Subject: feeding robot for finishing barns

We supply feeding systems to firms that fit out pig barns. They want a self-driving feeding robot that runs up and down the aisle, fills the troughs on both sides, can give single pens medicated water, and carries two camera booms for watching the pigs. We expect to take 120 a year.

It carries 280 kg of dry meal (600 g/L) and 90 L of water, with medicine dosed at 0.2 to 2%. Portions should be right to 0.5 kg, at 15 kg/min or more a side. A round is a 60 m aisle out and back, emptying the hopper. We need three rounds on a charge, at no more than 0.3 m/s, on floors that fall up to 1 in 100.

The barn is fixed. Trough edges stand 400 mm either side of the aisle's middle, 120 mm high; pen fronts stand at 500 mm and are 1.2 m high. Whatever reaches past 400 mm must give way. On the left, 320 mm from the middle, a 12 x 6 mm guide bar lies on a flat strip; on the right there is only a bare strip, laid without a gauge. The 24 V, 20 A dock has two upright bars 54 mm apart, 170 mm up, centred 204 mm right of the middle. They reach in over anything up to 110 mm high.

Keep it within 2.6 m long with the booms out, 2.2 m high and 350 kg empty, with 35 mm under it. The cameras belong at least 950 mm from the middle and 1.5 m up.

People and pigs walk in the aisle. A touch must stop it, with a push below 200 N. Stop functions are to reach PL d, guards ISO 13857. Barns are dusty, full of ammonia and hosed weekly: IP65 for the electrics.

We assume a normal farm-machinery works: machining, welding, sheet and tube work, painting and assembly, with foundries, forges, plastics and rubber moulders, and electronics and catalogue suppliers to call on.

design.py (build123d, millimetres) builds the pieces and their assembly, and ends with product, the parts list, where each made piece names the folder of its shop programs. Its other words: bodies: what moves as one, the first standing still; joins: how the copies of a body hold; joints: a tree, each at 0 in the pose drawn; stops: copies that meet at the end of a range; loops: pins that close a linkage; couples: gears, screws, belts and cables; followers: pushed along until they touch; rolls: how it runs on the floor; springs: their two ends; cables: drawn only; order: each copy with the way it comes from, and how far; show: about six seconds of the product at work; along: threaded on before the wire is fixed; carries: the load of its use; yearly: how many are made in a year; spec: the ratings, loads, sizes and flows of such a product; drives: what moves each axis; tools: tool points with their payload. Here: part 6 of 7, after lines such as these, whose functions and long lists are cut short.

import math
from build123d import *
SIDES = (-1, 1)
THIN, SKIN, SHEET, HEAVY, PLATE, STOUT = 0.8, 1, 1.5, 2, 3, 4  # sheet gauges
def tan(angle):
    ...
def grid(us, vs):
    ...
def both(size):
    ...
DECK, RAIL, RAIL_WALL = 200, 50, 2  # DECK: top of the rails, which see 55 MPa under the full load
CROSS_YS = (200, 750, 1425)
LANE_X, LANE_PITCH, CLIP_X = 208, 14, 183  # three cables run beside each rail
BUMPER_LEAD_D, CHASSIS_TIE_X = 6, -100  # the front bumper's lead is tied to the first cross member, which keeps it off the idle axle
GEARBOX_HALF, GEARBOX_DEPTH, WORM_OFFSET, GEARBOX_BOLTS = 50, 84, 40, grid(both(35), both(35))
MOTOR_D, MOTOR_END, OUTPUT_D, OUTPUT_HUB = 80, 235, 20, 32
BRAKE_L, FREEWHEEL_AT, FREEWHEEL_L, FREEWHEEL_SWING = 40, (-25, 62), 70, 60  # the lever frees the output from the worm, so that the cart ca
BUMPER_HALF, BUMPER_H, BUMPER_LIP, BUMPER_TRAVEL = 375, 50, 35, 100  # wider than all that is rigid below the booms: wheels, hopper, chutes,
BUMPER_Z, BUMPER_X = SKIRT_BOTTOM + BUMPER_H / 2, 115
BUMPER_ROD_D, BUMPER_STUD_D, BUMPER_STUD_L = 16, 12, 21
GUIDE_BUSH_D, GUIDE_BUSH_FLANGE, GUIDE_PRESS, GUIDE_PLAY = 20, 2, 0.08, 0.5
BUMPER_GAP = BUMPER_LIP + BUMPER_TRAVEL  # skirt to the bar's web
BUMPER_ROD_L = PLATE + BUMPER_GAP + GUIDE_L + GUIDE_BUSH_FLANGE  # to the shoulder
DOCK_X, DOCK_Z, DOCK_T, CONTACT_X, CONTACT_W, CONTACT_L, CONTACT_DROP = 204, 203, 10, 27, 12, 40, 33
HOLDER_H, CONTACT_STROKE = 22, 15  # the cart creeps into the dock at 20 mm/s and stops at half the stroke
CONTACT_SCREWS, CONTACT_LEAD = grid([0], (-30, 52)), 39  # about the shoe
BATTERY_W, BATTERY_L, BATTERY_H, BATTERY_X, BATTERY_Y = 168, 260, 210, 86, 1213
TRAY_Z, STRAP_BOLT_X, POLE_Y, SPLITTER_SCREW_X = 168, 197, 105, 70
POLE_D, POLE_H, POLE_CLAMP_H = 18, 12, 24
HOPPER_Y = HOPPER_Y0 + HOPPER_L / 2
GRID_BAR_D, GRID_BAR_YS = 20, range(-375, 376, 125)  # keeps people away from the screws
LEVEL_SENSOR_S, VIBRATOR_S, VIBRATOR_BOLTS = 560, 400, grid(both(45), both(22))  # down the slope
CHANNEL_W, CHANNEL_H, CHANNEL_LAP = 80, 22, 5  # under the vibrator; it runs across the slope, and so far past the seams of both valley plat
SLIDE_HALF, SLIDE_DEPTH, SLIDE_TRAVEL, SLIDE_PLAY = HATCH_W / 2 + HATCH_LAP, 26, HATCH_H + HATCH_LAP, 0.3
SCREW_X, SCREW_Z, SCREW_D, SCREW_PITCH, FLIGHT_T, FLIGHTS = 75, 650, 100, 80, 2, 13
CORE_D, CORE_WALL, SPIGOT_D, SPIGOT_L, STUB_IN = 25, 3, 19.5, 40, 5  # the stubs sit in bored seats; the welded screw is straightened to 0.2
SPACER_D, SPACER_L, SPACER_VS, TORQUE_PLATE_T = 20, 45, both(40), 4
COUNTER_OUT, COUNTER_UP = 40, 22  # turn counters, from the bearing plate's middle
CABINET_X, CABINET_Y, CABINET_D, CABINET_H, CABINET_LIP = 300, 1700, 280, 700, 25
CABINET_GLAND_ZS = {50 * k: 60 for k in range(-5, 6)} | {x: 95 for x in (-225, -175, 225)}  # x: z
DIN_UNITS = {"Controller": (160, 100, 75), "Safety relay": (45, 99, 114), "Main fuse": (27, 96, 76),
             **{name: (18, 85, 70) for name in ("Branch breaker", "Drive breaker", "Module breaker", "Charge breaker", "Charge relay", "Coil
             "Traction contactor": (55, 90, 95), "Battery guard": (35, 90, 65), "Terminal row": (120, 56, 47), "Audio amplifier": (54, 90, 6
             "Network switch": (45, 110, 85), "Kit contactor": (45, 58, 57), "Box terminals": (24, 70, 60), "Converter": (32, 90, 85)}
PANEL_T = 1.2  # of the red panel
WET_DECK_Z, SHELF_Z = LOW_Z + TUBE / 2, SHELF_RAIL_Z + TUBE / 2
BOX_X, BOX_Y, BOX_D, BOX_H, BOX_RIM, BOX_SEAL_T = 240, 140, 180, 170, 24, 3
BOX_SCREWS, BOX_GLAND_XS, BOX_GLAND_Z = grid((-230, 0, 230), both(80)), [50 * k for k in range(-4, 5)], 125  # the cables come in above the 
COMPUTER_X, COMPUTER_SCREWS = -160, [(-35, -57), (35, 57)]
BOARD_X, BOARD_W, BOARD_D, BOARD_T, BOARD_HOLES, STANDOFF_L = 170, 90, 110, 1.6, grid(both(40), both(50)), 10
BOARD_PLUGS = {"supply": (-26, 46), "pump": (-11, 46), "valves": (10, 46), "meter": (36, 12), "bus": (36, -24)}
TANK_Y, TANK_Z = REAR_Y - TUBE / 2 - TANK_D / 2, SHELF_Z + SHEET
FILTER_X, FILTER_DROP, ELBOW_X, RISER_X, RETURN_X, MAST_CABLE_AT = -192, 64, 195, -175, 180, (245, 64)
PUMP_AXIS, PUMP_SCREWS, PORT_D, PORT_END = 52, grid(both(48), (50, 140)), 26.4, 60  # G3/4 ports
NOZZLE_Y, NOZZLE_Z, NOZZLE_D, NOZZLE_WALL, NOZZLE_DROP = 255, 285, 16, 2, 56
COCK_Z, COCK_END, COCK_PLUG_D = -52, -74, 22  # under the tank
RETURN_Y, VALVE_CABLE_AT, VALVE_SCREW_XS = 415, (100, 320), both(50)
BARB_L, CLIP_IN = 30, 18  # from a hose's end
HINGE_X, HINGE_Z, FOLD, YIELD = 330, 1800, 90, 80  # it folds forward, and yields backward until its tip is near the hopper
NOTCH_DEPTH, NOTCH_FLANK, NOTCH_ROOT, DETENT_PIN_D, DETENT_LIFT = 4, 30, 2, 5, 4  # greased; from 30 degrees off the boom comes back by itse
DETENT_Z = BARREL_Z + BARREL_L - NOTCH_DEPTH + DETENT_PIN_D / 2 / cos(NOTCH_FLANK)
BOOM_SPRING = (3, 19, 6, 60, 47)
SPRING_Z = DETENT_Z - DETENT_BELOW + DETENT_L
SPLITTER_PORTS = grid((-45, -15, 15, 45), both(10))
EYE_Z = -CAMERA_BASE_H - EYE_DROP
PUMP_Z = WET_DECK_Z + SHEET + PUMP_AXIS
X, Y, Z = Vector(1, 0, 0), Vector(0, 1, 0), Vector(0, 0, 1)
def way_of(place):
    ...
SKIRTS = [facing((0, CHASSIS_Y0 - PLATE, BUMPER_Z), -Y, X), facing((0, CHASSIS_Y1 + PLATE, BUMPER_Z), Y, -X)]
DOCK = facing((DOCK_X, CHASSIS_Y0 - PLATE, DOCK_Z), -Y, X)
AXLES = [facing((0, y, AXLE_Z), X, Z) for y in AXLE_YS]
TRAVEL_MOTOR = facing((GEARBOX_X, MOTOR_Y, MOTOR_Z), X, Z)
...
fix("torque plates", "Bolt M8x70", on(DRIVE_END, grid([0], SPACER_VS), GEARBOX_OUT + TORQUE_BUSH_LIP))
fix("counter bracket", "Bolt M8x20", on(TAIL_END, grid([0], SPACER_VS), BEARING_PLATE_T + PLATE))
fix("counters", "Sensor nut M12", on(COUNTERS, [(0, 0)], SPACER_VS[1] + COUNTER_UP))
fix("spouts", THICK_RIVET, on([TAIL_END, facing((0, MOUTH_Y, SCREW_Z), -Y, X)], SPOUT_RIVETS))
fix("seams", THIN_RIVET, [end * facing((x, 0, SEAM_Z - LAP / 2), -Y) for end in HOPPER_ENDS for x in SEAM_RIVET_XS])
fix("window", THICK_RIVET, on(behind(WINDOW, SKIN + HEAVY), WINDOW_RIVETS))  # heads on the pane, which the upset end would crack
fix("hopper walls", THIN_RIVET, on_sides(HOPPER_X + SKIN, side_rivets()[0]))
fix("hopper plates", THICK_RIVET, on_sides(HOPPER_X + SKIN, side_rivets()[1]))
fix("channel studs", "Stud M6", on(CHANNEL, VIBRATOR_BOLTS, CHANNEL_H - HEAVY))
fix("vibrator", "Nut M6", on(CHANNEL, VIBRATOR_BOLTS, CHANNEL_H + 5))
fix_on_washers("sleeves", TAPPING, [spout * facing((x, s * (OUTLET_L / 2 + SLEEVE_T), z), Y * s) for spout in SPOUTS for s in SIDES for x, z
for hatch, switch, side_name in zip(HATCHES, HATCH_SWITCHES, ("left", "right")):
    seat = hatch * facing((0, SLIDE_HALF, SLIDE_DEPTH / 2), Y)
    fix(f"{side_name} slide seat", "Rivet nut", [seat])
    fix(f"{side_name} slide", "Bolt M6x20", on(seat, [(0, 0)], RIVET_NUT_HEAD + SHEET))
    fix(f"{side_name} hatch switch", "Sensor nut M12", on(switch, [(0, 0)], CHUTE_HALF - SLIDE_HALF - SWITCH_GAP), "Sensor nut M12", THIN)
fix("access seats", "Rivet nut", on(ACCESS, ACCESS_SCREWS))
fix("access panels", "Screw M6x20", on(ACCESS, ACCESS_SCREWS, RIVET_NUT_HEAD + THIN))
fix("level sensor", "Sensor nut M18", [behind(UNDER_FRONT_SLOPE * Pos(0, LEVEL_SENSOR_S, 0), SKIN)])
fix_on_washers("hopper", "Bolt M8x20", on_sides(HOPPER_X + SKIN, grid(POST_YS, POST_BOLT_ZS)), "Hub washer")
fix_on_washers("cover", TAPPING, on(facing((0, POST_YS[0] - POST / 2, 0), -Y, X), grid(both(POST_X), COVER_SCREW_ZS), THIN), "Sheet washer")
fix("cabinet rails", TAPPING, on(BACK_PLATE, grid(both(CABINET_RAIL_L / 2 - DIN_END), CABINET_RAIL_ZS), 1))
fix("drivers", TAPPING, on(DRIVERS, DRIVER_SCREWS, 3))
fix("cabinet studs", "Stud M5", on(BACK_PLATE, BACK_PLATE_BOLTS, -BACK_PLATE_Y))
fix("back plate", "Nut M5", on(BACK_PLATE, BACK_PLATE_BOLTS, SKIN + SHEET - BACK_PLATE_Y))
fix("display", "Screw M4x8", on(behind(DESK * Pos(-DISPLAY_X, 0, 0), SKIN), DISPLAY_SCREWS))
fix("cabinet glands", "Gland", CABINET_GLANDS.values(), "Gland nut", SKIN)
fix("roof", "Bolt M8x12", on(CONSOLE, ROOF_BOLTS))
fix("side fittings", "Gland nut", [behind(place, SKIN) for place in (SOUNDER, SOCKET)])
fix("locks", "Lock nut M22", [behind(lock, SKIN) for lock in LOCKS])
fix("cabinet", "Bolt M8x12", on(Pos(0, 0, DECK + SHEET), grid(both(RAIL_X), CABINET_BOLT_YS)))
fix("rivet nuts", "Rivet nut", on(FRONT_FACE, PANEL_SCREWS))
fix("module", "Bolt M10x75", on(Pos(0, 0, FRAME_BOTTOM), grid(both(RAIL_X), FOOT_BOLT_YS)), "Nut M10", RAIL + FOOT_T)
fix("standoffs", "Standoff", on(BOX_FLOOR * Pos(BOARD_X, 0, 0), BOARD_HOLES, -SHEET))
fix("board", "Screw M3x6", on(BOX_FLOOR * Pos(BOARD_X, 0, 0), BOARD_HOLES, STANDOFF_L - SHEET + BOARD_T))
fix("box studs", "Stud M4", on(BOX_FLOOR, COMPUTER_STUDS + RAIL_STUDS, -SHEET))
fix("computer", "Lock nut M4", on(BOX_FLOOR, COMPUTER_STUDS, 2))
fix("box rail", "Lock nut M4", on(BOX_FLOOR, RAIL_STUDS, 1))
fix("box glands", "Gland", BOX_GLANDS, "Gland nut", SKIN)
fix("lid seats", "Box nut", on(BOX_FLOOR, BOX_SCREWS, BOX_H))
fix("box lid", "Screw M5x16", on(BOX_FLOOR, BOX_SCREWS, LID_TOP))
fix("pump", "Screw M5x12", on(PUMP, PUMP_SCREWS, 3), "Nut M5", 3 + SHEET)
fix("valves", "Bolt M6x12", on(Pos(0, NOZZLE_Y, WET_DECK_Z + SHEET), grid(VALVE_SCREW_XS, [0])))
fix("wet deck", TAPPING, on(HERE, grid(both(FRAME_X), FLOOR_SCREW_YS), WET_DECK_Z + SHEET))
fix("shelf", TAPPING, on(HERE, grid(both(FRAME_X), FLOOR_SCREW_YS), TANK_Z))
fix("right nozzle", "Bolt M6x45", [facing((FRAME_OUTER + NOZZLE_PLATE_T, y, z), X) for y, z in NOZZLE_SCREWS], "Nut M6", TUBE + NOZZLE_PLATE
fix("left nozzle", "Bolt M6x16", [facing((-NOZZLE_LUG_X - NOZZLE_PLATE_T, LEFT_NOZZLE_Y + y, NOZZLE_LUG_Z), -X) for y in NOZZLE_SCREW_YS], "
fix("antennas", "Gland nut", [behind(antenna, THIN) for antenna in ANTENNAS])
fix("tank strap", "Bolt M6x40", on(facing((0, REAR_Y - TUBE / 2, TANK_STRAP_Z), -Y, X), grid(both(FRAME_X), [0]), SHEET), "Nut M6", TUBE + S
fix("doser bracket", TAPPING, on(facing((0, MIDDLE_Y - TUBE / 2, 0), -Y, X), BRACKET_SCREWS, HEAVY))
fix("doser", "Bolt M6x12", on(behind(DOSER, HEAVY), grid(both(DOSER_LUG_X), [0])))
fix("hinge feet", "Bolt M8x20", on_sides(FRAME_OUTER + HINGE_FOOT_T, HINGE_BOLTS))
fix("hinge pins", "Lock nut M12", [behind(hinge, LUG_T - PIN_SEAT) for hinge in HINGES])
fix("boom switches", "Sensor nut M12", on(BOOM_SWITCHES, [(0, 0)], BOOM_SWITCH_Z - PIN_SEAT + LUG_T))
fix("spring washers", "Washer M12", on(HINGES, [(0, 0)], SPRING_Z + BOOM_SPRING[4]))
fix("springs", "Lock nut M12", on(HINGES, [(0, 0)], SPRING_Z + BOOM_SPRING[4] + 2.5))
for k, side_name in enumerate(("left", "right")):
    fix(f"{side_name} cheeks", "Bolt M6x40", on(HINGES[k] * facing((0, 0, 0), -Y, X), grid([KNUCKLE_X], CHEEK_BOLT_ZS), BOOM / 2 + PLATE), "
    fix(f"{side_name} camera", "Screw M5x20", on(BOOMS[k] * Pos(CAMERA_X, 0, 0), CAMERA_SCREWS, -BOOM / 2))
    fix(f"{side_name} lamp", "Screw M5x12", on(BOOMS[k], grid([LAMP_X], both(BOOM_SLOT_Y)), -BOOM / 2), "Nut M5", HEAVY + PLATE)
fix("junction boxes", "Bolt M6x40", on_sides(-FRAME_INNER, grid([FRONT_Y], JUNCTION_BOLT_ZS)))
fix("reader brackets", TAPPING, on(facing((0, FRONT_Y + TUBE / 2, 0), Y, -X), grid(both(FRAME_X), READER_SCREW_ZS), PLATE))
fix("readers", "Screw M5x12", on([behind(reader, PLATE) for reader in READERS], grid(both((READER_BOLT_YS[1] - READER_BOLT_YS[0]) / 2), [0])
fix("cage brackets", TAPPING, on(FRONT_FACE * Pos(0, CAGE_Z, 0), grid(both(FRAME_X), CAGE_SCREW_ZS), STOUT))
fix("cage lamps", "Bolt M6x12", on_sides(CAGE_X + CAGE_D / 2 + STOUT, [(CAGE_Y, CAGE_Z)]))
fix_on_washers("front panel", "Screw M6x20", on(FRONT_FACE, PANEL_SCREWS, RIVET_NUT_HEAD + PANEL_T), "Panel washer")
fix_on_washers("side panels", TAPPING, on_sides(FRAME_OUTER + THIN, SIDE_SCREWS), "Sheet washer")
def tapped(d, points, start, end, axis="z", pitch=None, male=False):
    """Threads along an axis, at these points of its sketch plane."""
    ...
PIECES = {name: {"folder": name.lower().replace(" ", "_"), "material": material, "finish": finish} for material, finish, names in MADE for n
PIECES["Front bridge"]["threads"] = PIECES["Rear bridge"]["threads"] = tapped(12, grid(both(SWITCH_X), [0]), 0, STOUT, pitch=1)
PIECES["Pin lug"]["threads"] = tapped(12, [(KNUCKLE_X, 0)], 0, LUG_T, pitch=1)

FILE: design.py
PIECES["Counter bracket"]["threads"] = tapped(12, grid(both(SCREW_X), [COUNTER_OUT]), SPACER_VS[1] + COUNTER_UP - PLATE, SPACER_VS[1] + COUNTER_UP, "y", 1)


def copies(text):
    """"Wheel 1 2, Chain" gives Wheel-1, Wheel-2 and Chain-1; a name in brackets gives that lot of fixings."""
    names = []
    for item in text.split(", "):
        if item.startswith("("):
            names += LOTS[item[1:-1]]
        else:
            numbers = [word for word in item.split() if word.isdigit()]
            name = " ".join(word for word in item.split() if not word.isdigit())
            names += [f"{name}-{number}" for number in numbers or [1]]
    return names

def number_lots():
    lots, counts = {}, {}
    for lot, (piece, places) in FIXINGS.items():
        first = counts.get(piece, 0)
        counts[piece] = first + len(places)
        lots[lot] = [f"{piece}-{first + k + 1}" for k in range(len(places))]
    return lots


LOTS = number_lots()
PAIR = ((1, "left", -1), (2, "right", 1))
SIDE_RAILS = {1: "Shelf rail 3 1, Waist rail 1", 2: "Deck rail, Shelf rail 2, Waist rail 2"}


def span(first, last):
    return " ".join(str(k) for k in range(first, last + 1))


# ---------------------------------------------------------------- bodies and joins

BODIES = {"frame": copies("Chassis rail")}
JOINS = []


def join(how, one, others):
    JOINS.extend([a, b, how] for a in copies(one) for b in copies(others))


def join_each(how, ones, others):
    JOINS.extend([a, b, how] for a, b in zip(copies(ones), copies(others), strict=True))


join("weld", "Chassis rail 1 2", "Cross member 1 2 3, Front skirt, Rear skirt, Battery tray, Front bridge")
join("weld", "Rear bridge", "Chassis rail 2, Motor plate")
join("weld", "Nozzle lug", "Chassis rail 1")
join_each("glue", "Battery strap, Tank strap", "Battery foam, Tank foam")
join("weld", "Motor plate", "Chassis rail 1, Cross member 3")
join("weld", "Chain guard", "Chassis rail 1, Motor plate, Guard end")
join("weld", "Guard end", "Chassis rail 1")
join_each("weld", "Cable hook 1 2 3 4", "Cross member 2 2 3 3")
join("tie", "Cross member 1", "Chassis tie")
join("crimp", "(splitter seats)", "Cross member 3")  # rivet nuts are upset behind the wall
join_each("clamp", "Pole clamp 1 2 3, Pole fuse", "Battery 1 1 2 2")
join_each("weld", "Hopper post 1 2 3 4", "Post beam 1 1 2 2")
join_each("weld", f"Post boss {span(1, 8)}", "Hopper post 1 1 3 3 2 2 4 4")
join_each("weld", "Post cap 1 2 3 4", "Hopper post 1 2 3 4")
join_each("weld", f"Bumper sleeve {span(1, 8)}", "Front skirt 1 1, Front bridge 1 1, Rear skirt 1 1, Rear bridge 1 1")
join_each("press", f"Bumper sleeve {span(1, 8)}", f"Bumper bush {span(1, 8)}")
join("weld", "Grid strip 1 2", f"Grid bar {span(1, len(GRID_BAR_YS))}")
join("weld", "Trough", "Drive end plate, Mouth plate, Valley plate 1 2")
join("weld", "Tunnel lid", "Mouth plate, Tail end plate, Rear slope")
join("weld", "Front slope", "Drive end plate, Vibrator channel")
join("press", "Vibrator channel", "(channel studs)")  # clinched
join_each("snap", "Torque bush 1 2", "Torque plate 1 2")
join("weld", "Valley plate 1 2", "Front slope, Rear slope")
join("weld", "Trough", "Hatch chute 1 2")
join_each("snap", "Edge trim 1 2", "Left hopper side, Right hopper side")
join_each("crimp", "(access seats)", "Left hopper side 1 1 1 1, Right hopper side 1 1 1 1")  # upset behind the wall
join_each("press", "Shaft seal 1 2 3 4", "Bearing plate 1 1 2 2")
join_each("weld", "Spout 1 2 1 2, Spout lid 1 2", "Spout lid 1 2, Spout guard 1 2 1 2")
join("weld", "Cabinet shell", "Cabinet floor, Cabinet roof, Door hinge fork 1 2 3")
join_each("press", "Door hinge fork 1 2 3", "Door hinge pin 1 2 3")
join("weld", "Door collar 1 2", "Cabinet shell")
join_each("weld", "Door collar 1 2", "Cabinet roof, Cabinet floor")
join("press", "Cabinet shell", "(cabinet studs)")  # clinched
join("weld", "Cabinet roof", "Roof boss 1 2 3 4")
join("weld", "Console", "Cabinet roof, Console side 1 2")
join("weld", "Door", "Door hinge eye 1 2 3")
join("glue", "Door", "Door seal")
join("glue", "Display", "Display glass")
join("stake", "(window)", "Window end")
UPPER_ROW = "Controller, Safety relay, Audio amplifier, Branch breaker 1 2 3, Module breaker, Charge breaker, Charge relay, Coil breaker"
LOWER_ROW = "Main fuse, Traction contactor 1 2, Drive breaker 1 2 3, Vibrator breaker, Vibrator relay, Terminal row, Battery guard"
BOX_ROW = "Network switch, Kit contactor 1 2, Box terminals, Converter"
join("snap", "Cabinet rail 1", UPPER_ROW)
join("snap", "Cabinet rail 2", LOWER_ROW)
join("snap", "Box rail", BOX_ROW)
join("weld", "Upright 1 2", "Front bar, Cross rail 1, Panel rail 1 2")
join("weld", "Rear post 1 2", "Cross rail 2 3")
join("weld", "Shelf rail 1 2", "Cross rail 4 5")
join("weld", "Middle upright 1 2", "Lower doser rail, Upper doser rail")
join("weld", "Front bar", "Short brace 1 2")
join("weld", "Cross rail 1", "Short brace 3 4, Top skid 1 2, Corner plate 1 2")
join("weld", "Lower doser rail", "Long brace 1 2")
join_each("crimp", "(rivet nuts)", "Upright 1 1 1 2 2 2, Panel rail 1 2")  # upset behind the wall
join_each("weld", f"Frame sleeve {span(1, 8)}", "Upright 1 1 2 2, Deck rail 1 1, Rear post 1 2")
join("weld", "Wet deck", "Box wall")
join("crimp", "(lid seats)", "Box wall")  # upset behind the rim
join("press", "Wet deck", "(standoffs), (box studs)")  # clinched
join("weld", "Tank shelf", "Can holder")
join_each("snap", "Grommet 1 2 3 4 5 6", "Wet deck 1 1, Tank shelf 1 1 1 1")
join("rests", "Medicine can", "Tank shelf")
join("rests", "Battery 1 2", "Battery tray")
join("weld", "Tank", "Tank tail, Filler pipe")
join_each("weld", "Nozzle 1 2", "Nozzle plate 1 2")
join("weld", "Doser back plate", "Doser shelf")
join_each("press", "Left nozzle hose 1 1, Nozzle hose 1 1, Nozzle tip 1 2", "Valve block, Nozzle 1, Valve block, Nozzle 2 1 2")
join_each("press", "Suction hose 1 1, Riser hose 1 1, Return hose 1 1, Medicine tube", "Tank cock, Strainer, Flow meter, Inlet filter, Outlet elbow, Valve block, Doser stem")
join_each("clamp", "Wide clip 1 2 3 4, Narrow clip 1 2 3 4 5 6 7 8", "Suction hose 1 1, Riser hose 1 1, Return hose 1 1, Left nozzle hose 1 1, Nozzle hose 1 1, Nozzle tip 1 2")

for k, name, _ in PAIR:
    two, flights = f"{2 * k - 1} {2 * k}", f"Screw flight {span(FLIGHTS * (k - 1) + 1, FLIGHTS * k)}"
    axle_name, end_name, lock_name = ("idle", "drive")[k - 1], ("front", "rear")[k - 1], ("lower", "upper")[k - 1]
    BODIES |= {
        f"{axle_name} axle": copies(f"{axle_name.title()} axle, Wheel {k}, Plain wheel {k}, Wheel cover {two}, Wheel cap {two}, Axle bearing ring {two}, ({axle_name} grubs), ({axle_name} wheel keys), ({axle_name} wheels)"),
        f"{name} screw": copies(f"Screw core {k}, {flights}, Drive stub {k}, Tail stub {k}, Screw bearing ring {k} {k + 2}, Feed output {k}, "
                                f"({name} screw grubs), ({name} screw key), ({name} hub washer), ({name} hub)"),
        f"{name} hatch": copies(f"Hatch slide {k}, ({name} slide seat), ({name} slide)"),
        f"{end_name} bumper": copies(f"Bumper bar {k}, Bumper pad {k}, Bumper rod {two}, Bumper tie {k}, ({end_name} bumper)"),
        f"{name} boom": copies(f"Hinge barrel {k}, Lower bush {k}, Upper bush {k}, Hinge link {k}, Knuckle {k}, Boom cheek {two}, Boom tube {k}, Boom plug {k}, Boom rail {k}, Tip rib {two}, "
                               f"Boom tie {span(4 * k - 3, 4 * k)}, Tip disc {k}, Camera base {k}, Flood stirrup {k}, Flood lamp {k}, Flood lens {k}, "
                               f"({name} cheeks), ({name} cheeks nuts), ({name} camera), ({name} lamp), ({name} lamp nuts)"),
        f"{name} detent": copies(f"Detent cap {k}, Detent arm {k}, Detent pin {k}"),
        f"{name} contact": copies(f"Charging contact {k}"),
        f"{name} turret": copies(f"Camera turret {k}"),
        f"{name} eye": copies(f"Camera eye {k}"),
        f"{lock_name} lock": copies(f"Lock insert {k}, Lock cam {k}"),
        f"{end_name} stop": copies(f"Stop head {k}"),
    }
    join("weld", f"Chassis rail {k}", f"Hopper post {k} {k + 2}, Axle hanger {k} {k + 2}, Module sleeve {two}, Cabinet boss {two}")
    join("weld", f"Bumper bar {k}", f"Bumper rod {two}")
    join("glue", f"Bumper bar {k}", f"Bumper pad {k}")
    join("weld", f"Screw core {k}", f"{flights}, Drive stub {k}, Tail stub {k}")
    join("weld", f"Upright {k}, Rear post {k}", SIDE_RAILS[k])
    join("weld", f"Upright {k}", f"Frame foot {k}, Short brace {k} {k + 2}, Hinge boss {two}")
    join("weld", f"Rear post {k}", f"Frame foot {k + 2}")
    join("weld", f"Middle upright {k}", f"Waist rail {k}, Long brace {k}")
    join_each("press", f"Upright plug {k} {k + 2}, Middle plug {k}, Boom plug {k}", f"Upright {k}, Rear post {k}, Middle upright {k}, Boom tube {k}")
    join("weld", f"Hinge foot {k}", f"Stop lug {k}, Pin lug {k}")
    join("weld", f"Hinge link {k}", f"Hinge barrel {k}, Knuckle {k}")
    join("press", f"Hinge barrel {k}", f"Lower bush {k}, Upper bush {k}")
    join("press", f"Detent cap {k}", f"Detent pin {k}")
    join("weld", f"Detent cap {k}", f"Detent arm {k}")
    join("weld", f"Valley plate {k}", f"Hatch guide {two}, Hatch chute {k}")
    join("crimp", f"({name} slide seat)", f"Hatch slide {k}")  # upset behind the wall
    join("weld", f"Boom tube {k}", f"Boom cheek {two}, Boom rail {k}")
    join("weld", f"Tip rib {two}", f"Boom tube {k}, Boom rail {k}")
    join("tie", f"Boom tube {k}", f"Boom tie {span(4 * k - 3, 4 * k)}")
    join("tie", f"Upright {k}", f"Mast tie {two}, Waist tie {k}")

BODIES["drive axle"] += copies("Axle sprocket, (sprocket key), (sprocket grub)")
BODIES |= {
    "travel output": copies("Travel output, Motor sprocket, (motor key), (motor grub)"),
    "pump rotor": copies("Pump rotor"),
    "door": copies("Door, Door seal, Door hinge eye 1 2 3, Lock body 1 2, (locks)"),
    "freewheel": copies("Freewheel lever, (release pin)"),
    "release bar": copies("Release bar"),
    "tank cock": copies("Cock plug"),
    "isolator": copies("Isolator knob"),
}


# ---------------------------------------------------------------- joints

def point(place, *at):
    return [round(value, 3) for value in (place * Pos(*at or (0, 0, 0))).position]


def direction(place, *way):
    return [round(value, 6) for value in (place * Pos(*way or (0, 0, 1))).position - place.position]


def joint(name, kind, on_body, place, way=(0, 0, 1), moves=None, **more):
    return {"name": name, "type": kind, "on": on_body, "moves": moves or name, "at": point(place), "axis": direction(place, *way), **more}


JOINTS = [
    joint("travel", "hinge", "frame", AXLES[1], moves="drive axle"),
    joint("idle axle", "hinge", "frame", AXLES[0]),
    joint("travel output", "hinge", "frame", SPROCKETS[0]),
    joint("pump", "hinge", "frame", PUMP * Pos(0, 32, PUMP_AXIS), (0, 1, 0), moves="pump rotor"),
    joint("door", "hinge", "frame", DOOR_HINGES[0], range=[0, 208], after={"lower lock": 90, "upper lock": 90}, holds_by="hand"),
    joint("freewheel", "hinge", "frame", FREEWHEEL, (0, 0, -1), range=[0, FREEWHEEL_SWING], holds_by=copies("Freewheel lever, Travel gearmotor")),
    joint("release bar", "hinge", "freewheel", RELEASE),
    joint("tank cock", "hinge", "frame", TANK * Pos(0, 0, COCK_Z), (0, -1, 0), range=[0, 90], holds_by=copies("Cock plug, Tank cock")),
    joint("isolator", "hinge", "frame", ISOLATOR, range=[0, 90], holds_by=copies("Isolator knob, Isolator plate")),
]
STOPS_AT, SPRINGS, FOLLOWERS = [], [], []
for k, name, s in PAIR:
    end_name, lock_name, hinge, skirt = ("front", "rear")[k - 1], ("lower", "upper")[k - 1], HINGES[k - 1], SKIRTS[k - 1]
    JOINTS += [
        joint(f"{name} screw", "hinge", "frame", CORES[k - 1], (0, 0, -1)),
        joint(f"{name} hatch", "slide", "frame", HATCHES[k - 1] * Pos(0, 0, SLIDE_DEPTH / 2), (1, 0, 0), range=[0, SLIDE_TRAVEL], holds_by=copies(f"({name} slide seat), Hatch guide {2 * k}")),
        joint(f"{name} boom", "hinge", "frame", hinge, (0, 0, -s), range=[-YIELD, FOLD], holds_by=copies(f"Detent pin {k}, Hinge barrel {k}")),
        joint(f"{name} detent", "slide", "frame", hinge * Pos(0, 0, DETENT_Z), range=[0, DETENT_LIFT]),
        joint(f"{name} pan", "hinge", f"{name} boom", CAMERAS[k - 1] * Pos(0, 0, EYE_Z), moves=f"{name} turret", holds_by=copies(f"Camera turret {k}, Camera base {k}")),
        joint(f"{name} tilt", "hinge", f"{name} turret", CAMERAS[k - 1] * Pos(0, 0, EYE_Z), (0, -1, 0), moves=f"{name} eye", range=[0, 75], holds_by=copies(f"Camera eye {k}, Camera turret {k}")),
        joint(f"{end_name} bumper", "slide", "frame", skirt, (0, 0, -1), range=[0, BUMPER_TRAVEL]),
        joint(f"{name} contact", "slide", "frame", CONTACT_PLACES[k - 1] * Pos(0, 0, HOLDER_H), (0, 0, -1), range=[0, CONTACT_STROKE], holds_by=copies(f"Charging contact {k}, Contact holder {k}")),
        joint(f"{end_name} stop", "slide", "frame", STOPS[k - 1], (0, 0, -1), range=[0, 5], holds_by=copies(f"Stop head {k}, Stop body {k}")),
        joint(f"{lock_name} lock", "hinge", "door", LOCKS[k - 1], range=[0, 90], holds_by=copies(f"Lock insert {k}, Lock body {k}")),
    ]
    STOPS_AT += [
        {"joint": f"{name} boom", "at": FOLD, "between": copies(f"Boom cheek {(2, 3)[k - 1]}, Stop lug {k}")},
        {"joint": f"{name} boom", "at": -YIELD, "between": copies(f"Boom cheek {(1, 4)[k - 1]}, Stop lug {k}")},
        *[{"joint": f"{name} hatch", "at": end, "between": copies(f"({name} slide), Hatch guide {2 * k}")} for end in (0, SLIDE_TRAVEL)],
        {"joint": f"{end_name} bumper", "at": BUMPER_TRAVEL, "between": copies(f"Bumper bar {k}, {end_name.title()} skirt")},
    ]
    FOLLOWERS.append({"joint": f"{name} detent", "between": copies(f"Detent pin {k}, Hinge barrel {k}"), "toward": -1})
    SPRINGS.append({"copy": f"Boom spring-{k}", "from": [f"{name} detent", point(hinge, 0, 0, SPRING_Z)], "to": ["frame", point(hinge, 0, 0, SPRING_Z + BOOM_SPRING[4])]})
    SPRINGS += [{"copy": f"Bumper spring-{2 * k - 1 + n}", "from": ["frame", point(skirt, x, 0, GUIDE_BUSH_FLANGE)], "to": [f"{end_name} bumper", point(skirt, x, 0, BUMPER_GAP)]}
                for n, x in enumerate(both(BUMPER_X))]


# ---------------------------------------------------------------- order of assembly

def put(what, way=Z, travel=100):
    return [{"put": [what] if what.startswith("@") else copies(what), "from": [round(value, 6) for value in Vector(way)], "travel": travel}]


def lead(what, *path):
    return [{"put": [what] if what.startswith("@") else copies(what), "path": [[round(value, 3) for value in Vector(move)] for move in path]}]


def first(what):
    return [{"put": copies(what)}]


def in_place(what, how):
    return [{"put": copies(what), "in_place": how}]


def group(name, *steps):
    return [{"group": name, "steps": sum(steps, [])}]


def fit(*lots, only=None, then=None):
    """Each lot of fixings along its own axes, after its washers and before its nuts; then gives the further moves from a place out of a closed room."""
    steps = []
    for lot in [name for lot in lots for name in (lot + " washers", lot, lot + " nuts") if name in FIXINGS]:
        piece, places = FIXINGS[lot]
        length = piece.split("x")[-1]
        travel, paths = int(length) + 2 if length.isdigit() else TRAVELS.get(piece, 16), {}
        for copy, place in zip(LOTS[lot], places):
            if only is None or place.position.X * only > 0:
                moves = [way_of(place) * travel, *(then(place) if then else [])]
                paths.setdefault(tuple(tuple(round(value, 4) for value in move) for move in moves), []).append(copy)
        steps += [{"put": names, "path": [list(move) for move in path]} for path, names in paths.items()]
    return steps


def sideways(place):
    return [X * math.copysign(200, place.position.X)]


def endways(place):
    return [Y * math.copysign(400, place.position.Y - HOPPER_Y)]


def by(*moves):
    return lambda place: moves


TRAVELS = {"Motor key": 4, "Box nut": 20, "Set screw": 8, "Sensor nut M12": 66, "Sensor nut M18": 34, "Lock nut M12": 24, "Lock nut M14": 24}


def each(make_steps):
    return sum((make_steps(k, name, s) for k, name, s in PAIR), [])


def axle_steps(k, name):
    """The bearings stay loose on the axle until their housings are bolted to the hangers; the set screws are locked last."""
    sprocket_steps = fit("sprocket key") + put("Axle sprocket", -X, 170) + fit("sprocket grub") if name == "drive" else []
    bearings = each(lambda n, _, s: put(f"Axle bearing {2 * k - 2 + n}, Axle bearing ring {2 * k - 2 + n}", X * s, 90))
    covers = each(lambda n, _, s: put(f"Wheel cover {2 * k - 2 + n}", X * s, 10) + put(f"Wheel cap {2 * k - 2 + n}", X * s, 10))
    return (group(f"{name} shaft", first(f"{name.title()} axle"), sprocket_steps, bearings) + put(f"@{name} shaft", -Z, 150)
            + fit(f"{name} bearings", f"{name} grubs", f"{name} wheel keys") + put(f"Wheel {k}", -X, 30) + put(f"Plain wheel {k}", X, 30) + covers + fit(f"{name} wheels"))


def bumper_steps(k, _, s):
    name, two, out, length = ("front", "rear")[k - 1], f"{2 * k - 1} {2 * k}", Y * s, BUMPER_ROD_L + BUMPER_STUD_L
    return (put(f"Bumper switch {two}", out, 10) + fit(f"{name} switches")
            + group(f"{name} bar", first(f"Bumper bar {k}"), put(f"Bumper rod {two}", -out, 10), put(f"Bumper pad {k}", out, 10), put(f"Bumper spring {two}", -out, length))
            + put(f"@{name} bar", out, length) + lead(f"Bumper tie {k}", out * -25, Z * -60) + fit(f"{name} bumper"))


def feed_drive_steps(k, name, s):
    return (group(f"{name} feed drive", first(f"Torque plate {k}"), put(f"Torque bush {k}", -Y, 12), put(f"Feed gearmotor {k}, Feed output {k}", -Y, 10), fit("feed motors", only=s))
            + put(f"@{name} feed drive", -Y, 90))


def valley_steps(k, name, s):
    hatch = HATCHES[k - 1]
    return (group(f"{name} valley", first(f"Valley plate {k}"), put(f"Hatch guide {2 * k - 1} {2 * k}", way_of(hatch), 15),
                  group(f"{name} slide", first(f"Hatch slide {k}"), fit(f"{name} slide seat")), put(f"@{name} slide", direction(hatch, 1, 0, 0), 240), fit(f"{name} slide"))
            + put(f"@{name} valley")
            + group(f"{name} chute", first(f"Hatch chute {k}"), put(f"Hatch switch {k}", Y, 15), fit(f"{name} hatch switch")) + put(f"@{name} chute", X * s, 200))


def hopper_side_steps(k, name, s):
    return (group(f"{name} wall", first(f"{name.title()} hopper side"), fit("access seats", only=s), in_place(f"Edge trim {k}", "opened"))
            + put(f"@{name} wall", X * s, 50) + put(f"Hopper seat {2 * k - 1} {2 * k}", -Z, 20))


def spout_steps(k, name, s):
    down = direction(SPOUTS[k - 1], 1, 0, 0)
    return group(f"{name} spout", first(f"Spout {k}"), put(f"Spout lid {k}", direction(SPOUTS[k - 1]), 10), put(f"Spout guard {k}", down, 10),
                 put(f"Spout sleeve {k}", down, 80), fit("sleeves", only=s)) + put(f"@{name} spout", down, 300)


def nozzle_steps(k, name, s):
    return group(f"{name} nozzle", first(f"Nozzle {k}"), put(f"Nozzle plate {k}", X * -s, 90),
                 put(f"Nozzle tip {k}", way_of(NOZZLE_TIPS[k - 1]), BARB_L + 5), in_place(f"Narrow clip {6 + k}", "opened")) + put(f"@{name} nozzle", X * s, 100) + fit(f"{name} nozzle")


def screw_steps(k, name, _):
    flights = range(FLIGHTS * (k - 1) + 1, FLIGHTS * k + 1)
    return group(f"{name} auger", first(f"Screw core {k}"), put(f"Drive stub {k}", -Y, SPIGOT_L + 5), put(f"Tail stub {k}", Y, SPIGOT_L + 5),
                 *[put("Screw flight " + " ".join(map(str, flights[n::2])), way, 60) for n, way in enumerate((X, -X))]) + put(f"@{name} auger", -Y, 700)


def bearing_plate_steps(k, way):
    two = f"{2 * k - 1} {2 * k}"
    return group(f"bearing plate {k}", first(f"Bearing plate {k}"), put(f"Shaft seal {two}", way, 16),
                 *[put(f"Screw bearing {n}, Screw bearing ring {n}", way, 20) for n in (2 * k - 1, 2 * k)], fit(f"screw bearings {k}")) + put(f"@bearing plate {k}", way, 160)


def frame_side(k):
    return (first(f"Upright {k}") + put(SIDE_RAILS[k], Y, 20) + put(f"Rear post {k}", Y, 20)
            + put(f"Hinge boss {2 * k - 1} {2 * k}, Frame sleeve {span(2 * k - 1, 4 * k - 2)}", X, 40) + put(f"Frame sleeve {6 + k}", Y, 40) + put(f"Middle upright {k}") + put(f"Frame foot {k} {k + 2}", -Z, 20))


def boom_steps(k, name, s):
    boom, out, two = BOOMS[k - 1], X * s, f"{2 * k - 1} {2 * k}"
    down, along = direction(boom, 0, 0, -1), direction(boom, 1, 0, 0)
    return (group(f"{name} hinge", first(f"Hinge foot {k}"), put(f"Stop lug {k}, Pin lug {k}", out, 20))
            + put(f"@{name} hinge", out, 40) + fit("hinge feet", only=s) + put(f"Hinge pin {k}") + fit("hinge pins", only=s)
            + group(f"{name} knuckle", first(f"Hinge barrel {k}"), put(f"Hinge link {k}", out, 20), put(f"Knuckle {k}", out, 20), put(f"Lower bush {k}", -Z, 40), put(f"Upper bush {k}", Z, 40))
            + put(f"@{name} knuckle", Z, 150) + group(f"{name} cap", first(f"Detent cap {k}"), put(f"Detent arm {k}", -out, 10))
            + put(f"@{name} cap", Z, 90) + put(f"Detent pin {k}", -Y, 40) + put(f"Boom spring {k}", Z, 80)
            + put(f"Boom switch {k}", -Z, 35) + fit("spring washers", "springs", "boom switches", only=s)
            + group(f"{name} arm", first(f"Boom tube {k}"), put(f"Boom cheek {2 * k - 1}", Y * -s, 10), put(f"Boom cheek {2 * k}", Y * s, 10), put(f"Boom rail {k}", down, 10),
                    put(f"Tip rib {two}", -Vector(down), 30), put(f"Boom plug {k}", along, 110), put(f"Tip disc {k}", down, 10), put(f"Camera base {k}, Camera turret {k}, Camera eye {k}", down, 10), fit(f"{name} camera"),
                    put(f"Flood stirrup {k}, Flood lamp {k}, Flood lens {k}", down, 10), fit(f"{name} lamp"), in_place(f"Boom tie {span(4 * k - 3, 4 * k)}", "tied"))
            + put(f"@{name} arm", out, 60) + fit(f"{name} cheeks"))


DESK_UP, UNDER = direction(DESK), direction(UNDER_FRONT_SLOPE)
DESK_DOWN = -Vector(DESK_UP)

CHASSIS_STEPS = (
    first("Chassis rail 1") + put("Cross member 1 2 3", X, 20) + put("Chassis rail 2", X, 20) + put("Motor plate") + put("Chain guard") + put("Guard end", Y, 90) + put("Battery tray, Cable hook 1 2 3 4")
    + put("Hopper post 1 3", -X, 20) + put("Post beam 1 2", X, 20) + put("Hopper post 2 4", X, 20) + put("Post cap 1 2 3 4", Z, 20) + put("Axle hanger 1 2 3 4", -Z, 60)
    + put("Module sleeve 1 2 3 4, Cabinet boss 1 2 3 4", Z, 60) + put("Post boss 1 2 3 4", -X, 50) + put("Post boss 5 6 7 8", X, 50)
    + put("Front skirt", -Y, 20) + put("Rear skirt", Y, 20) + put("Front bridge, Rear bridge, Nozzle lug", Z, 160)
    + put("Bumper sleeve 1 2 7 8", Y, 10) + put("Bumper sleeve 3 4 5 6", -Y, 10) + put("Bumper bush 1 2 7 8", -Y, 22) + put("Bumper bush 3 4 5 6", Y, 22)
    + put("Travel gearmotor, Travel output, Freewheel lever", X, 50) + fit("travel motor") + fit("motor key", then=by(X * -200)) + lead("Motor sprocket", X * -30, Z * -120) + fit("motor grub")
    + put("Release bar", Y, 560) + fit("release pin")
    + axle_steps(1, "idle") + axle_steps(2, "drive") + in_place("Chain", "threaded") + lead("Chain case", Y * -440, X * -200) + fit("chain case") + each(bumper_steps)
    + group("dock", first("Dock block"), each(lambda k, *_: put(f"Contact holder {k}, Charging contact {k}", -Y, 10)), fit("contacts"), put("Dock sensor", -Y, 35), fit("dock sensor")) + put("@dock", -Y, 40) + fit("dock block")
    + put("Battery 1 2", Z, 60) + group("battery clamp", first("Battery strap"), put("Battery foam", -Z, 20)) + put("@battery clamp", Z, 240) + fit("battery strap") + put("Pole clamp 1 2 3, Pole fuse", Z, 20)
    + fit("splitter seats", then=by(Z * 300, Y * -1500)) + lead("Sensor splitter", Z * 300, Y * -1500) + fit("splitter", then=by(Z * 300, Y * -1500))
    + in_place("Chassis tie", "tied"))

HOPPER_STEPS = group(
    "hopper", first("Trough"), put("Drive end plate", -Y, 30), put("Mouth plate", Y, 20), put("Tunnel lid", Z, 160), put("Tail end plate", Y, 30),
    put("Front slope"), put("Rear slope"), group("channel", first("Vibrator channel"), put("(channel studs)", -Vector(UNDER), 18)), put("@channel", UNDER, 20), each(valley_steps),
    put("Vibrator, Level sensor", UNDER, 20), fit("vibrator", "level sensor", then=lambda place: [Z * 500] if way_of(place).Z > 0 else []),
    put("Hopper end"),
    group("window", first("Window end"), put("Window pane", -Y, 10), fit("window")), put("@window"), fit("seams"),
    hopper_side_steps(*PAIR[0]), group("grid", first("Grid strip 1"), put(f"Grid bar {span(1, len(GRID_BAR_YS))}", X, 10), put("Grid strip 2", X, 10)), put("@grid", X, 30),
    hopper_side_steps(*PAIR[1]), fit("hopper walls", "hopper plates"),
    bearing_plate_steps(2, Y), each(screw_steps), bearing_plate_steps(1, -Y), fit("bearing plates", then=by(Z * -200)),
    fit("left screw grubs", "right screw grubs", "left screw key", "right screw key", then=endways),
    each(spout_steps), fit("spouts"),
    put("Motor spacer 1 2", -Y, 10), each(feed_drive_steps), fit("torque plates", "left hub washer", "right hub washer", "left hub", "right hub"),
    put("Counter bracket", Y, 80), fit("counter bracket"), put("Turn counter 1 2", Z, 50), fit("counters"),
    put("Access panel 1", -X, 20), put("Access panel 2", X, 20), fit("access panels"),
) + (lead("@hopper", Z * 200, Y * -60, Z * 900) + put("Hopper shim 1 2 3 4", -Y, 80) + put("Hopper shim 5 6 7 8", Y, 80) + fit("hopper", then=endways)
     + put("Hopper cover", -Y, 20) + fit("cover"))

CABINET_STEPS = group(
    "cabinet", first("Cabinet shell"), put("Cabinet floor", -Z, 40), put("Cabinet roof", Z, 40), put("Roof boss 1 2 3 4", Z, 30), put("Console", Z, 20), put("Console side 1", -X, 10), put("Console side 2", X, 10), put("Door hinge fork 1 2 3", -X, 20),
    put("Door collar 1", Y, 20), put("Door collar 2", Y, 20), put("(cabinet studs)", -Y, 15), fit("roof"),
    put("Display, Display glass", DESK_UP, 40), fit("display", then=by(Z * -250, Y * 300)), put("Black button 1 2 3, Green button 1 2 3, Stop disc 2", DESK_UP, 20),
    put("Stop body 2, Stop head 2", DESK_UP, 20), lead("Button contacts 1 2 3 4 5 6, Stop contacts 2", DESK_DOWN * 15, Z * -250, Y * 300),
    group("switchboard", first("Back plate"), put("Cabinet rail 1 2, Motor driver 1 2 3", Y, 10), fit("cabinet rails", "drivers"),
          put(f"{UPPER_ROW}, {LOWER_ROW}", Y, 10)),
    put("@switchboard", Y, 300), fit("back plate"), put("Isolator plate, Isolator knob", X, 20), lead("Isolator body", X * -40, Y * 200),
    put("Loudspeaker", X, 15), put("Service socket", -X, 15), fit("side fittings", then=lambda place: [way_of(place) * 30, Y * 200]), fit("cabinet glands"),
) + put("@cabinet", Y, 100) + fit("cabinet", then=by(Z * 35, Y * 300)) + group(
    "door leaf", first("Door"), put("Door hinge eye 1 2 3", -X, 20), put("Door seal", -Y, 15), each(lambda k, *_: put(f"Lock body {k}, Lock insert {k}", Y, 20)), fit("locks"), put("Lock cam 1 2", -Y, 10),
) + lead("@door leaf", X * -16, Y * 60) + put("Door hinge pin 1 2 3", Z, 55)  # it is hung standing open

MODULE_STEPS = group(
    "module", frame_side(1), put("Front bar, Cross rail 1 2 3 4 5, Panel rail 1 2, Lower doser rail, Upper doser rail", X, 20), group("right frame", frame_side(2)), put("@right frame", X, 20),
    put("Short brace 1 2 3 4, Long brace 1 2", -Y, 40), put("Top skid 1 2", Z, 20), put("Corner plate 1 2", -Y, 20), put("Upright plug 1 2 3 4, Middle plug 1 2", Z, 20), fit("rivet nuts"),
    group("wet end", first("Wet deck"), put("(standoffs), (box studs)", -Z, 15), put("Box wall", Z, 20), fit("lid seats"), fit("box glands", then=lambda place: [way_of(place) * 20, Z * 100]), put("Grommet 1 2", Z, 10),
          put("Computer, Box rail, Dosing board", Z, BOX_H + 10),
          fit("computer", "box rail", "board"), put(BOX_ROW, Z, BOX_H + 10), put("Box seal", Z, 10), put("Box lid", Z, 20), fit("box lid"),
          group("pump set", first("Pump, Pump rotor"), put("Strainer", X, 20), put("Flow meter", -X, 20)), put("@pump set", Z, 20), fit("pump"), put("Valve block", -Z, 20), fit("valves")),
    lead("@wet end", Z * 150, X * 700), fit("wet deck", then=sideways),
    group("shelf", first("Tank shelf"), put("Can holder", Z, 20), put("Grommet 3 4 5 6", Z, 10)), put("@shelf", X, 700), fit("shelf", then=sideways), group("tank band", first("Tank strap"), put("Tank foam", Y, 20)), put("@tank band", X, 700),
    group("tank", first("Tank"), put("Tank tail", -Z, 10), put("Filler pipe", Z, 50)), put("@tank", Z, 1000), fit("tank strap", then=sideways), lead("Tank cock, Cock plug", Z * -40, X * 400),
    group("doser bracket", first("Doser back plate"), put("Doser shelf", -Y, 40)), put("@doser bracket", Z, 500), fit("doser bracket"),
    group("doser", first("Doser body, Doser dome, Doser cone, Doser ring, Doser stem"), put("Inlet filter, Filter cap", -X, 20), put("Outlet elbow", X, 20)), put("@doser", Z, 700), fit("doser"),
    lead("Medicine can", Z * 345, Y * -300), in_place("Suction hose, Riser hose, Return hose, Medicine tube", "threaded"),
    put("Nozzle hose", X, 250), nozzle_steps(*PAIR[1]), in_place("Wide clip 1 2 3 4, Narrow clip 1 2 5 6", "opened"),
) + put("@module", Z, 200) + fit("module") + nozzle_steps(*PAIR[0]) + in_place("Left nozzle hose", "threaded") + in_place("Narrow clip 3 4", "opened")

KIT_STEPS = (
    each(boom_steps) + put("Junction box 1", -X, 20) + put("Junction box 2", X, 20) + fit("junction boxes")
    + each(lambda k, name, s: group(f"{name} reader", first(f"{name.title()} reader bracket"), put(f"Tag reader {k}", way_of(READERS[k - 1]), 10), fit("readers", only=s)))
    + each(lambda k, name, s: lead(f"@{name} reader", Y * 20, X * s * 150)) + fit("reader brackets")
    + put("Cage lamp bracket 1 2", -Y, 20) + fit("cage brackets") + each(lambda k, _, s: put(f"Cage lamp {k}, Cage globe {k}", X * -s, 20)) + fit("cage lamps")
    + in_place("Mast tie 1 2 3 4, Waist tie 1 2", "tied")
    + group("red panel", first("Front panel"), put("Stop disc 1", -Y, 10), put("Stop body 1, Stop head 1", -Y, 20), put("Stop contacts 1", Y, 15))
    + put("@red panel", -Y, 60) + fit("front panel")
    + each(lambda k, name, s: group(f"{name} side", first(f"Side panel {k}"), put(f"Antenna {k}", X * s, 15), fit("antennas", only=s)) + put(f"@{name} side", X * s, 130))
    + fit("side panels"))

# ---------------------------------------------------------------- cables
#
# Rails
#   24 V battery    two 12 V 70 Ah in series -> 80 A on the plus pole -> 16 mm2 -> main fuse 63 A -> isolator -> contactor 1 and the battery guard; minus to the terminal row.
#                   Battery and charger both lie ahead of the isolator, so that OFF leaves no drive, control or module live, in the dock or out of it
#   24 V guarded    battery guard 30 A -> the breakers of controls and module; at 22 V it drops them, and with them the contactors, and at 25 V it closes again
#   24 V drives     two contactors of 100 A in series, one on each channel of the safety relay, which reads their mirror contacts -> three breakers 32 A -> three drivers, 6 mm2, 30 A peak each;
#                   breaker 4 A -> vibrator relay -> vibrator (1.3 A)
#   24 V controls   three breakers 4 A -> controller, display and sensors (2 A); safety relay, contactor coils and brake (1.6 A); amplifier (1 A)
#   24 V module     breaker 16 A -> module trunk (2 x 2.5 mm2, stop circuit, RS-485 and Ethernet) -> box terminals -> fuse 4 A -> converter (2.5 A) -> computer and network switch;
#                   fuse 2 A -> kit contactor 1, switched by the computer -> lamps (1.3 A); kit contactor 2, dropped by the safety relay -> dosing board (4 A, own fuse)
#   24 V charge     dock contacts, 2 x 6 mm2, 20 A -> charge relay -> breaker 25 A -> 6 mm2 -> the main fuse, on the battery's side of the isolator
#   24 V dock       plus contact -> coil breaker 1 A -> dock sensor -> the charge relay's coil (85 mA) -> minus contact. The dock itself closes the relay, also on a flat battery,
#                   and the contacts go dead as the cart leaves; the controller only reads the relay's potential-free auxiliary contact
# Loads and inputs
#   travel motor and its encoder: driver 1; its brake (0.4 A) is held off by an output of the safety relay, through two cores of the motor's cable
#   left and right feed motors: drivers 2 and 3; their worms hold without brakes
#   turn counters, level sensor: sensor splitter -> sensor trunk -> controller
#   bumper switches, two to a bumper: a yellow lead of their own from each end -> safety relay
#   hatch switches: a third yellow lead -> safety relay; no drive runs while a slide is raised
#   both stop buttons, normally closed, two channels: safety relay (the front one through the box terminals and the module trunk); the first black button resets it
#   pump, valves, flow meter: dosing board, on the controller's RS-485 bus
#   cameras (power over Ethernet), flood and cage lamps, tag readers, boom switches: junction boxes -> mast trunks; the boom switches go on through the module trunk to the safety relay
#   antennas: a coaxial lead each -> computer

CABLES = []


def bends(points, d, body="frame"):
    """Straight runs through these points, with round corners."""
    line = [Vector(p) for p in points]
    ways = [(b - a).normalized() for a, b in zip(line, line[1:])]
    through = [(line[0], ways[0])]
    for k in range(1, len(line) - 1):
        room = [(line[k] - line[n]).length * (0.95 if n in (0, len(line) - 1) else 0.48) for n in (k - 1, k + 1)]
        back = min(3.5 * d * tan(ways[k - 1].get_angle(ways[k]) / 2) + 2, *room)
        through += [(line[k] - ways[k - 1] * back, ways[k - 1]), (line[k] + ways[k] * back, ways[k])]
    return [[body, [round(value, 2) for value in at], [round(value, 4) for value in way]] for at, way in through + [(line[-1], ways[-1])]]


def cable(d, points, finish="black rubber", onward=()):
    CABLES.append({"d": d, "finish": finish, "through": bends(points, d) + list(onward)})


def terminal(name, end, across=0, copy=0):
    """The top (1) or bottom (-1) terminal of a rail unit or a driver, and the way its wire leaves."""
    place, (_, height, depth) = (DRIVERS[copy], (0, 120, 30)) if name == "Driver" else (DIN_PLACES[name][copy], DIN_UNITS[name])
    return Vector(point(place, across, end * height / 2, depth / 2)), Vector(direction(place, 0, end, 0))


def back_of(place, depth, across=0):
    """The terminal behind a panel fitting."""
    return Vector(point(place, across, 0, -depth)), Vector(direction(place, 0, 0, -1))


def gland_end(place):
    return back_of(place, 9)


def link(one, other, lane, stand=26):
    """In the cabinet: out of each terminal, and across in front of the units."""
    front = CABINET_Y + 150 + 7 * lane
    ends = []
    for at, way in (one, other):
        out = at + way * (stand if abs(way.Y) in (0, 1) else 75)
        ends.append([at] + ([out] if abs(way.Y) < 0.9 else []) + ([Vector(out.X, front, out.Z)] if abs(way.Y) > 0.9 or out.Y < front - 25 else []))
    return ends[0] + ends[1][::-1]


def from_cabinet(start, x, lane):
    """From a terminal out through the gland at x."""
    return link(start, gland_end(CABINET_GLANDS[x]), lane, 36)[:-1]


GLAND_Z, LANE_Z, CABINET_OUT = DECK + CABINET_GLAND_ZS[0], DECK + 7, CABINET_Y - 75
LANES = [LANE_X + k * LANE_PITCH for k in (-1, 0, 1)]
POLE_Z = TRAY_Z + HEAVY + BATTERY_H + POLE_CLAMP_H
RED_WIRE, BLUE_WIRE, GREY_WIRE, YELLOW_WIRE = "red plastic", "blue plastic", "grey plastic", "yellow plastic"


def into_lane(x, lane_x, up=0):
    return [(x, CABINET_OUT, DECK + CABINET_GLAND_ZS[x]), (lane_x, CABINET_OUT - 120, LANE_Z + up)]


for x, pole, start, colour in ((50, BATTERY_X, terminal("Main fuse", -1), RED_WIRE), (0, -BATTERY_X, terminal("Terminal row", -1, -50), "black rubber")):
    cable(9, from_cabinet(start, x, 0) + [(x, CABINET_OUT, GLAND_Z), (x, 1470, POLE_Z + 40), (pole, BATTERY_Y + POLE_Y + 70, POLE_Z + 40), (pole, BATTERY_Y + POLE_Y, POLE_Z + 40),
                                          (pole, BATTERY_Y + POLE_Y, POLE_Z)], colour)
cable(9, [(x, BATTERY_Y - POLE_Y, POLE_Z + up) for x, up in ((-BATTERY_X, 0), (-BATTERY_X, 40), (BATTERY_X, 40), (BATTERY_X, 0))], RED_WIRE)

# Motors
MOTOR_TOP, FEED_MOTOR_X, FEED_MOTOR_END = Vector(point(TRAVEL_MOTOR, MOTOR_END + BRAKE_L, WORM_OFFSET, 0)), SCREW_X + WORM_OFFSET, SCREW_Z - MOTOR_END
cable(11, from_cabinet(terminal("Driver", -1, 0, 0), -100, 2) + [(-100, CABINET_OUT, GLAND_Z), (-100, CABINET_OUT, MOTOR_TOP.Z + 45), MOTOR_TOP + Z * 45, MOTOR_TOP])
for k, _, s in PAIR:
    x = (-150, 100)[k - 1]
    cable(11, from_cabinet(terminal("Driver", -1, 0, k), x, 2 + 2 * k) + into_lane(x, s * LANES[0])
          + [(s * LANES[0], FEED_MOTOR_Y + 100, LANE_Z), (s * FEED_MOTOR_X, FEED_MOTOR_Y, FEED_MOTOR_END - 110), (s * FEED_MOTOR_X, FEED_MOTOR_Y, FEED_MOTOR_END)])

# Sensors
PLUG_Z = SPLITTER.position.Z + 45
PLUGS = [Vector(point(SPLITTER, x, y, 45)) for x, y in SPLITTER_PORTS]
cable(8, from_cabinet(terminal("Terminal row", -1, -20), -50, 8) + [(-50, CABINET_OUT, GLAND_Z), (-35, 1500, PLUG_Z + 40), PLUGS[3] + Z * 40, PLUGS[3]], GREY_WIRE)
for (k, _, s), plug in zip(PAIR, (PLUGS[5], PLUGS[7])):
    top = Vector(point(COUNTERS[k - 1], 0, 0, CORE_D / 2 + 70))
    cable(5, [plug, plug + Z * 70, (plug.X, CABINET_OUT + 62, 400), (plug.X, CABINET_OUT + 62, top.Z + 25), top + Z * 25, top], GREY_WIRE)
level, dock = (Vector(point(*at)) for at in ((UNDER_FRONT_SLOPE, 0, LEVEL_SENSOR_S, 55), (DOCK, 0, 0, DOCK_T - 30)))
cable(5, [PLUGS[0], PLUGS[0] + Z * 27, (-150, 1382, PLUG_Z + 27), (-LANE_X - 3, 1355, LANE_Z - 3), (-LANE_X - 3, 810, LANE_Z - 3), (-LANE_X, 810, 770), level + Vector(UNDER) * 50, level], GREY_WIRE)
DOCK_CORES = back_of(CABINET_GLANDS[-175], 40)  # where the jacket of the dock sensor's cable ends
cable(6, [DOCK_CORES[0]] + into_lane(-175, 3 - LANE_X, -3) + [(3 - LANE_X, 110, LANE_Z - 3), (dock.X - 60, 110, dock.Z + 10), (dock.X, 70, dock.Z), dock], GREY_WIRE)

# Vibrator
shaker = Vector(point(CHANNEL, 0, 55, CHANNEL_H + 36))
cable(6, from_cabinet(terminal("Vibrator relay", -1), -225, 9) + into_lane(-225, -LANE_X - 3)
      + [(-LANE_X - 3, 830, LANE_Z + 3), (-LANE_X, 830, 790), shaker + Vector(direction(CHANNEL, 0, 1, 0)) * 45, shaker])

# Bumper switches: each lead has the cores of both, and forks near them
TIED_Z = DECK + BUMPER_LEAD_D / 2
for k, _, s in PAIR:
    tails = [Vector(point(switch, 0, 0, 68)) for switch in BUMPER_SWITCHES[2 * k - 2:2 * k]]
    fork = Vector(0, tails[0].Y + 25 * s, 135)
    if s < 0:
        way = into_lane(-250, 3 - LANE_X) + [(3 - LANE_X, CROSS_YS[0], LANE_Z + 3), *[(CHASSIS_TIE_X + x, CROSS_YS[0], TIED_Z) for x in both(50)], (0, fork.Y, TIED_Z)]
    else:
        way = [(250, CABINET_OUT, GLAND_Z), (200, CABINET_OUT - 30, 225), (0, CABINET_OUT - 30, fork.Z)]
    cable(BUMPER_LEAD_D, from_cabinet(terminal("Safety relay", -1, 18 * s), 250 * s, 11 + s) + way + [fork], YELLOW_WIRE)
    for tail in tails:
        cable(5, [fork, (tail.X, fork.Y, fork.Z), (tail.X, fork.Y, tail.Z), tail], YELLOW_WIRE)

# Hatch switches, likewise
tails = [Vector(point(switch, 0, 0, 68)) for switch in HATCH_SWITCHES]
fork = Vector(tails[1].X + 35, tails[1].Y + 25, 500)
cable(6, from_cabinet(terminal("Safety relay", -1, 13), 225, 11) + [(225, fork.Y, DECK + CABINET_GLAND_ZS[225]), fork], YELLOW_WIRE)
for tail in tails:
    cable(5, [fork, (tail.X, fork.Y, fork.Z + 40), (tail.X, fork.Y, tail.Z), tail], YELLOW_WIRE)

# Charging contacts, one core to each
for contact, start, lane, s in zip(CONTACT_PLACES, (terminal("Terminal row", -1, 50), terminal("Charge relay", -1)), (10, 12), SIDES):
    foot = Vector(point(contact, 0, CONTACT_LEAD, 0))
    cable(7, from_cabinet(start, 200 * s, lane) + into_lane(200 * s, s * LANES[2]) + [(s * LANES[2], 140, LANE_Z), (foot.X, 70, foot.Z), foot], RED_WIRE if s > 0 else "black rubber")


# The module's box
def board_plug(name):
    return Vector(point(BOX_FLOOR, BOARD_X + BOARD_PLUGS[name][0], BOARD_PLUGS[name][1], STANDOFF_L - SHEET + BOARD_T + 10)), Z


def box_gland(x):
    """Where a cable's jacket ends inside the gland at x."""
    inner, way = gland_end(BOX_GLANDS[BOX_GLAND_XS.index(x)])
    return inner + way * 4, way


def switch_port(n):
    return Vector(point(DIN_PLACES["Network switch"][0], 16 * (n % 2) - 8, 16 * (n // 2) - 8, DIN_UNITS["Network switch"][2])), Z


def computer_port(across):
    return Vector(point(BOX_FLOOR, COMPUTER_X + across, -48, 22)), -Y


def in_box(d, one, other, colour, level):
    """Out of each gland, plug or terminal, and across over the units, at this height above the floor."""
    ends = []
    for at, way in (one, other):
        level_with_glands = abs(at.Z - BOX_GLAND_LEVEL) < 1
        out = at + way * (0 if way.Z > 0.9 else 3.5 * d + 4)
        ends.append([at] + [out] * (way.Z < 0.9) + [Vector(out.X, out.Y, BOX_FLOOR.position.Z + level)] * (not level_with_glands))
    cable(d, ends[0] + ends[1][::-1], colour)


def from_box(x):
    return [box_gland(x)[0], (x, BOX_OUT, BOX_GLAND_LEVEL)]


BOX_GLAND_LEVEL, BOX_OUT, OVER_BOX = WET_DECK_Z + SHEET + BOX_GLAND_Z, BOX_Y + BOX_D / 2 + 80, WET_DECK_Z + BOX_H + 48
HOLE_X, HOLE_Y = VALVE_CABLE_AT
cable(12, from_cabinet(terminal("Terminal row", -1, 30), 150, 14) + into_lane(150, LANES[1])
      + [(LANES[1], 470, LANE_Z), (HOLE_X + 5, HOLE_Y, 250), (HOLE_X + 5, HOLE_Y, 400), (HOLE_X, HOLE_Y, BOX_GLAND_LEVEL), box_gland(100)[0]])
cable(7, from_box(50) + [(HOLE_X - 8, HOLE_Y + 2, 420), (HOLE_X - 8, HOLE_Y + 2, 290), (38, NOZZLE_Y + 45, NOZZLE_Z - 41), (38, NOZZLE_Y + 17, NOZZLE_Z - 41)])
cable(7, [box_gland(-50)[0], (-50, TANK_Y + 145, BOX_GLAND_LEVEL), (0, TANK_Y + 145, BOX_GLAND_LEVEL), (0, TANK_Y + 145, PUMP_Z + 38)])
cable(6, from_box(-100) + [(-86, TANK_Y, BOX_GLAND_LEVEL), (-86, TANK_Y, PUMP_Z + 30)], GREY_WIRE)
stop_back, _ = back_of(STOPS[0], PANEL_T + 44)
stop_hole = (MAST_CABLE_AT[0] - 8, MAST_CABLE_AT[1] + 2)
cable(6, from_box(150) + [(150, BOX_OUT, OVER_BOX - 20), (*stop_hole, OVER_BOX - 20), (*stop_hole, 820), stop_back + Y * 40 - Z * 60, stop_back + Y * 40, stop_back], YELLOW_WIRE)
for antenna, x, (_, _, s) in zip(ANTENNAS, (-150, 0), PAIR):
    stem, _ = back_of(antenna, 10)
    hole = (s * (MAST_CABLE_AT[0] - 2), MAST_CABLE_AT[1] + 9)
    cable(6, from_box(x) + [(x, BOX_OUT, OVER_BOX - 28), (*hole, OVER_BOX - 28), (*hole, 860), (hole[0], stem.Y, stem.Z), stem])
    in_box(3, box_gland(x), computer_port(10 * s - 35), "black rubber", 112 + 2 * s)
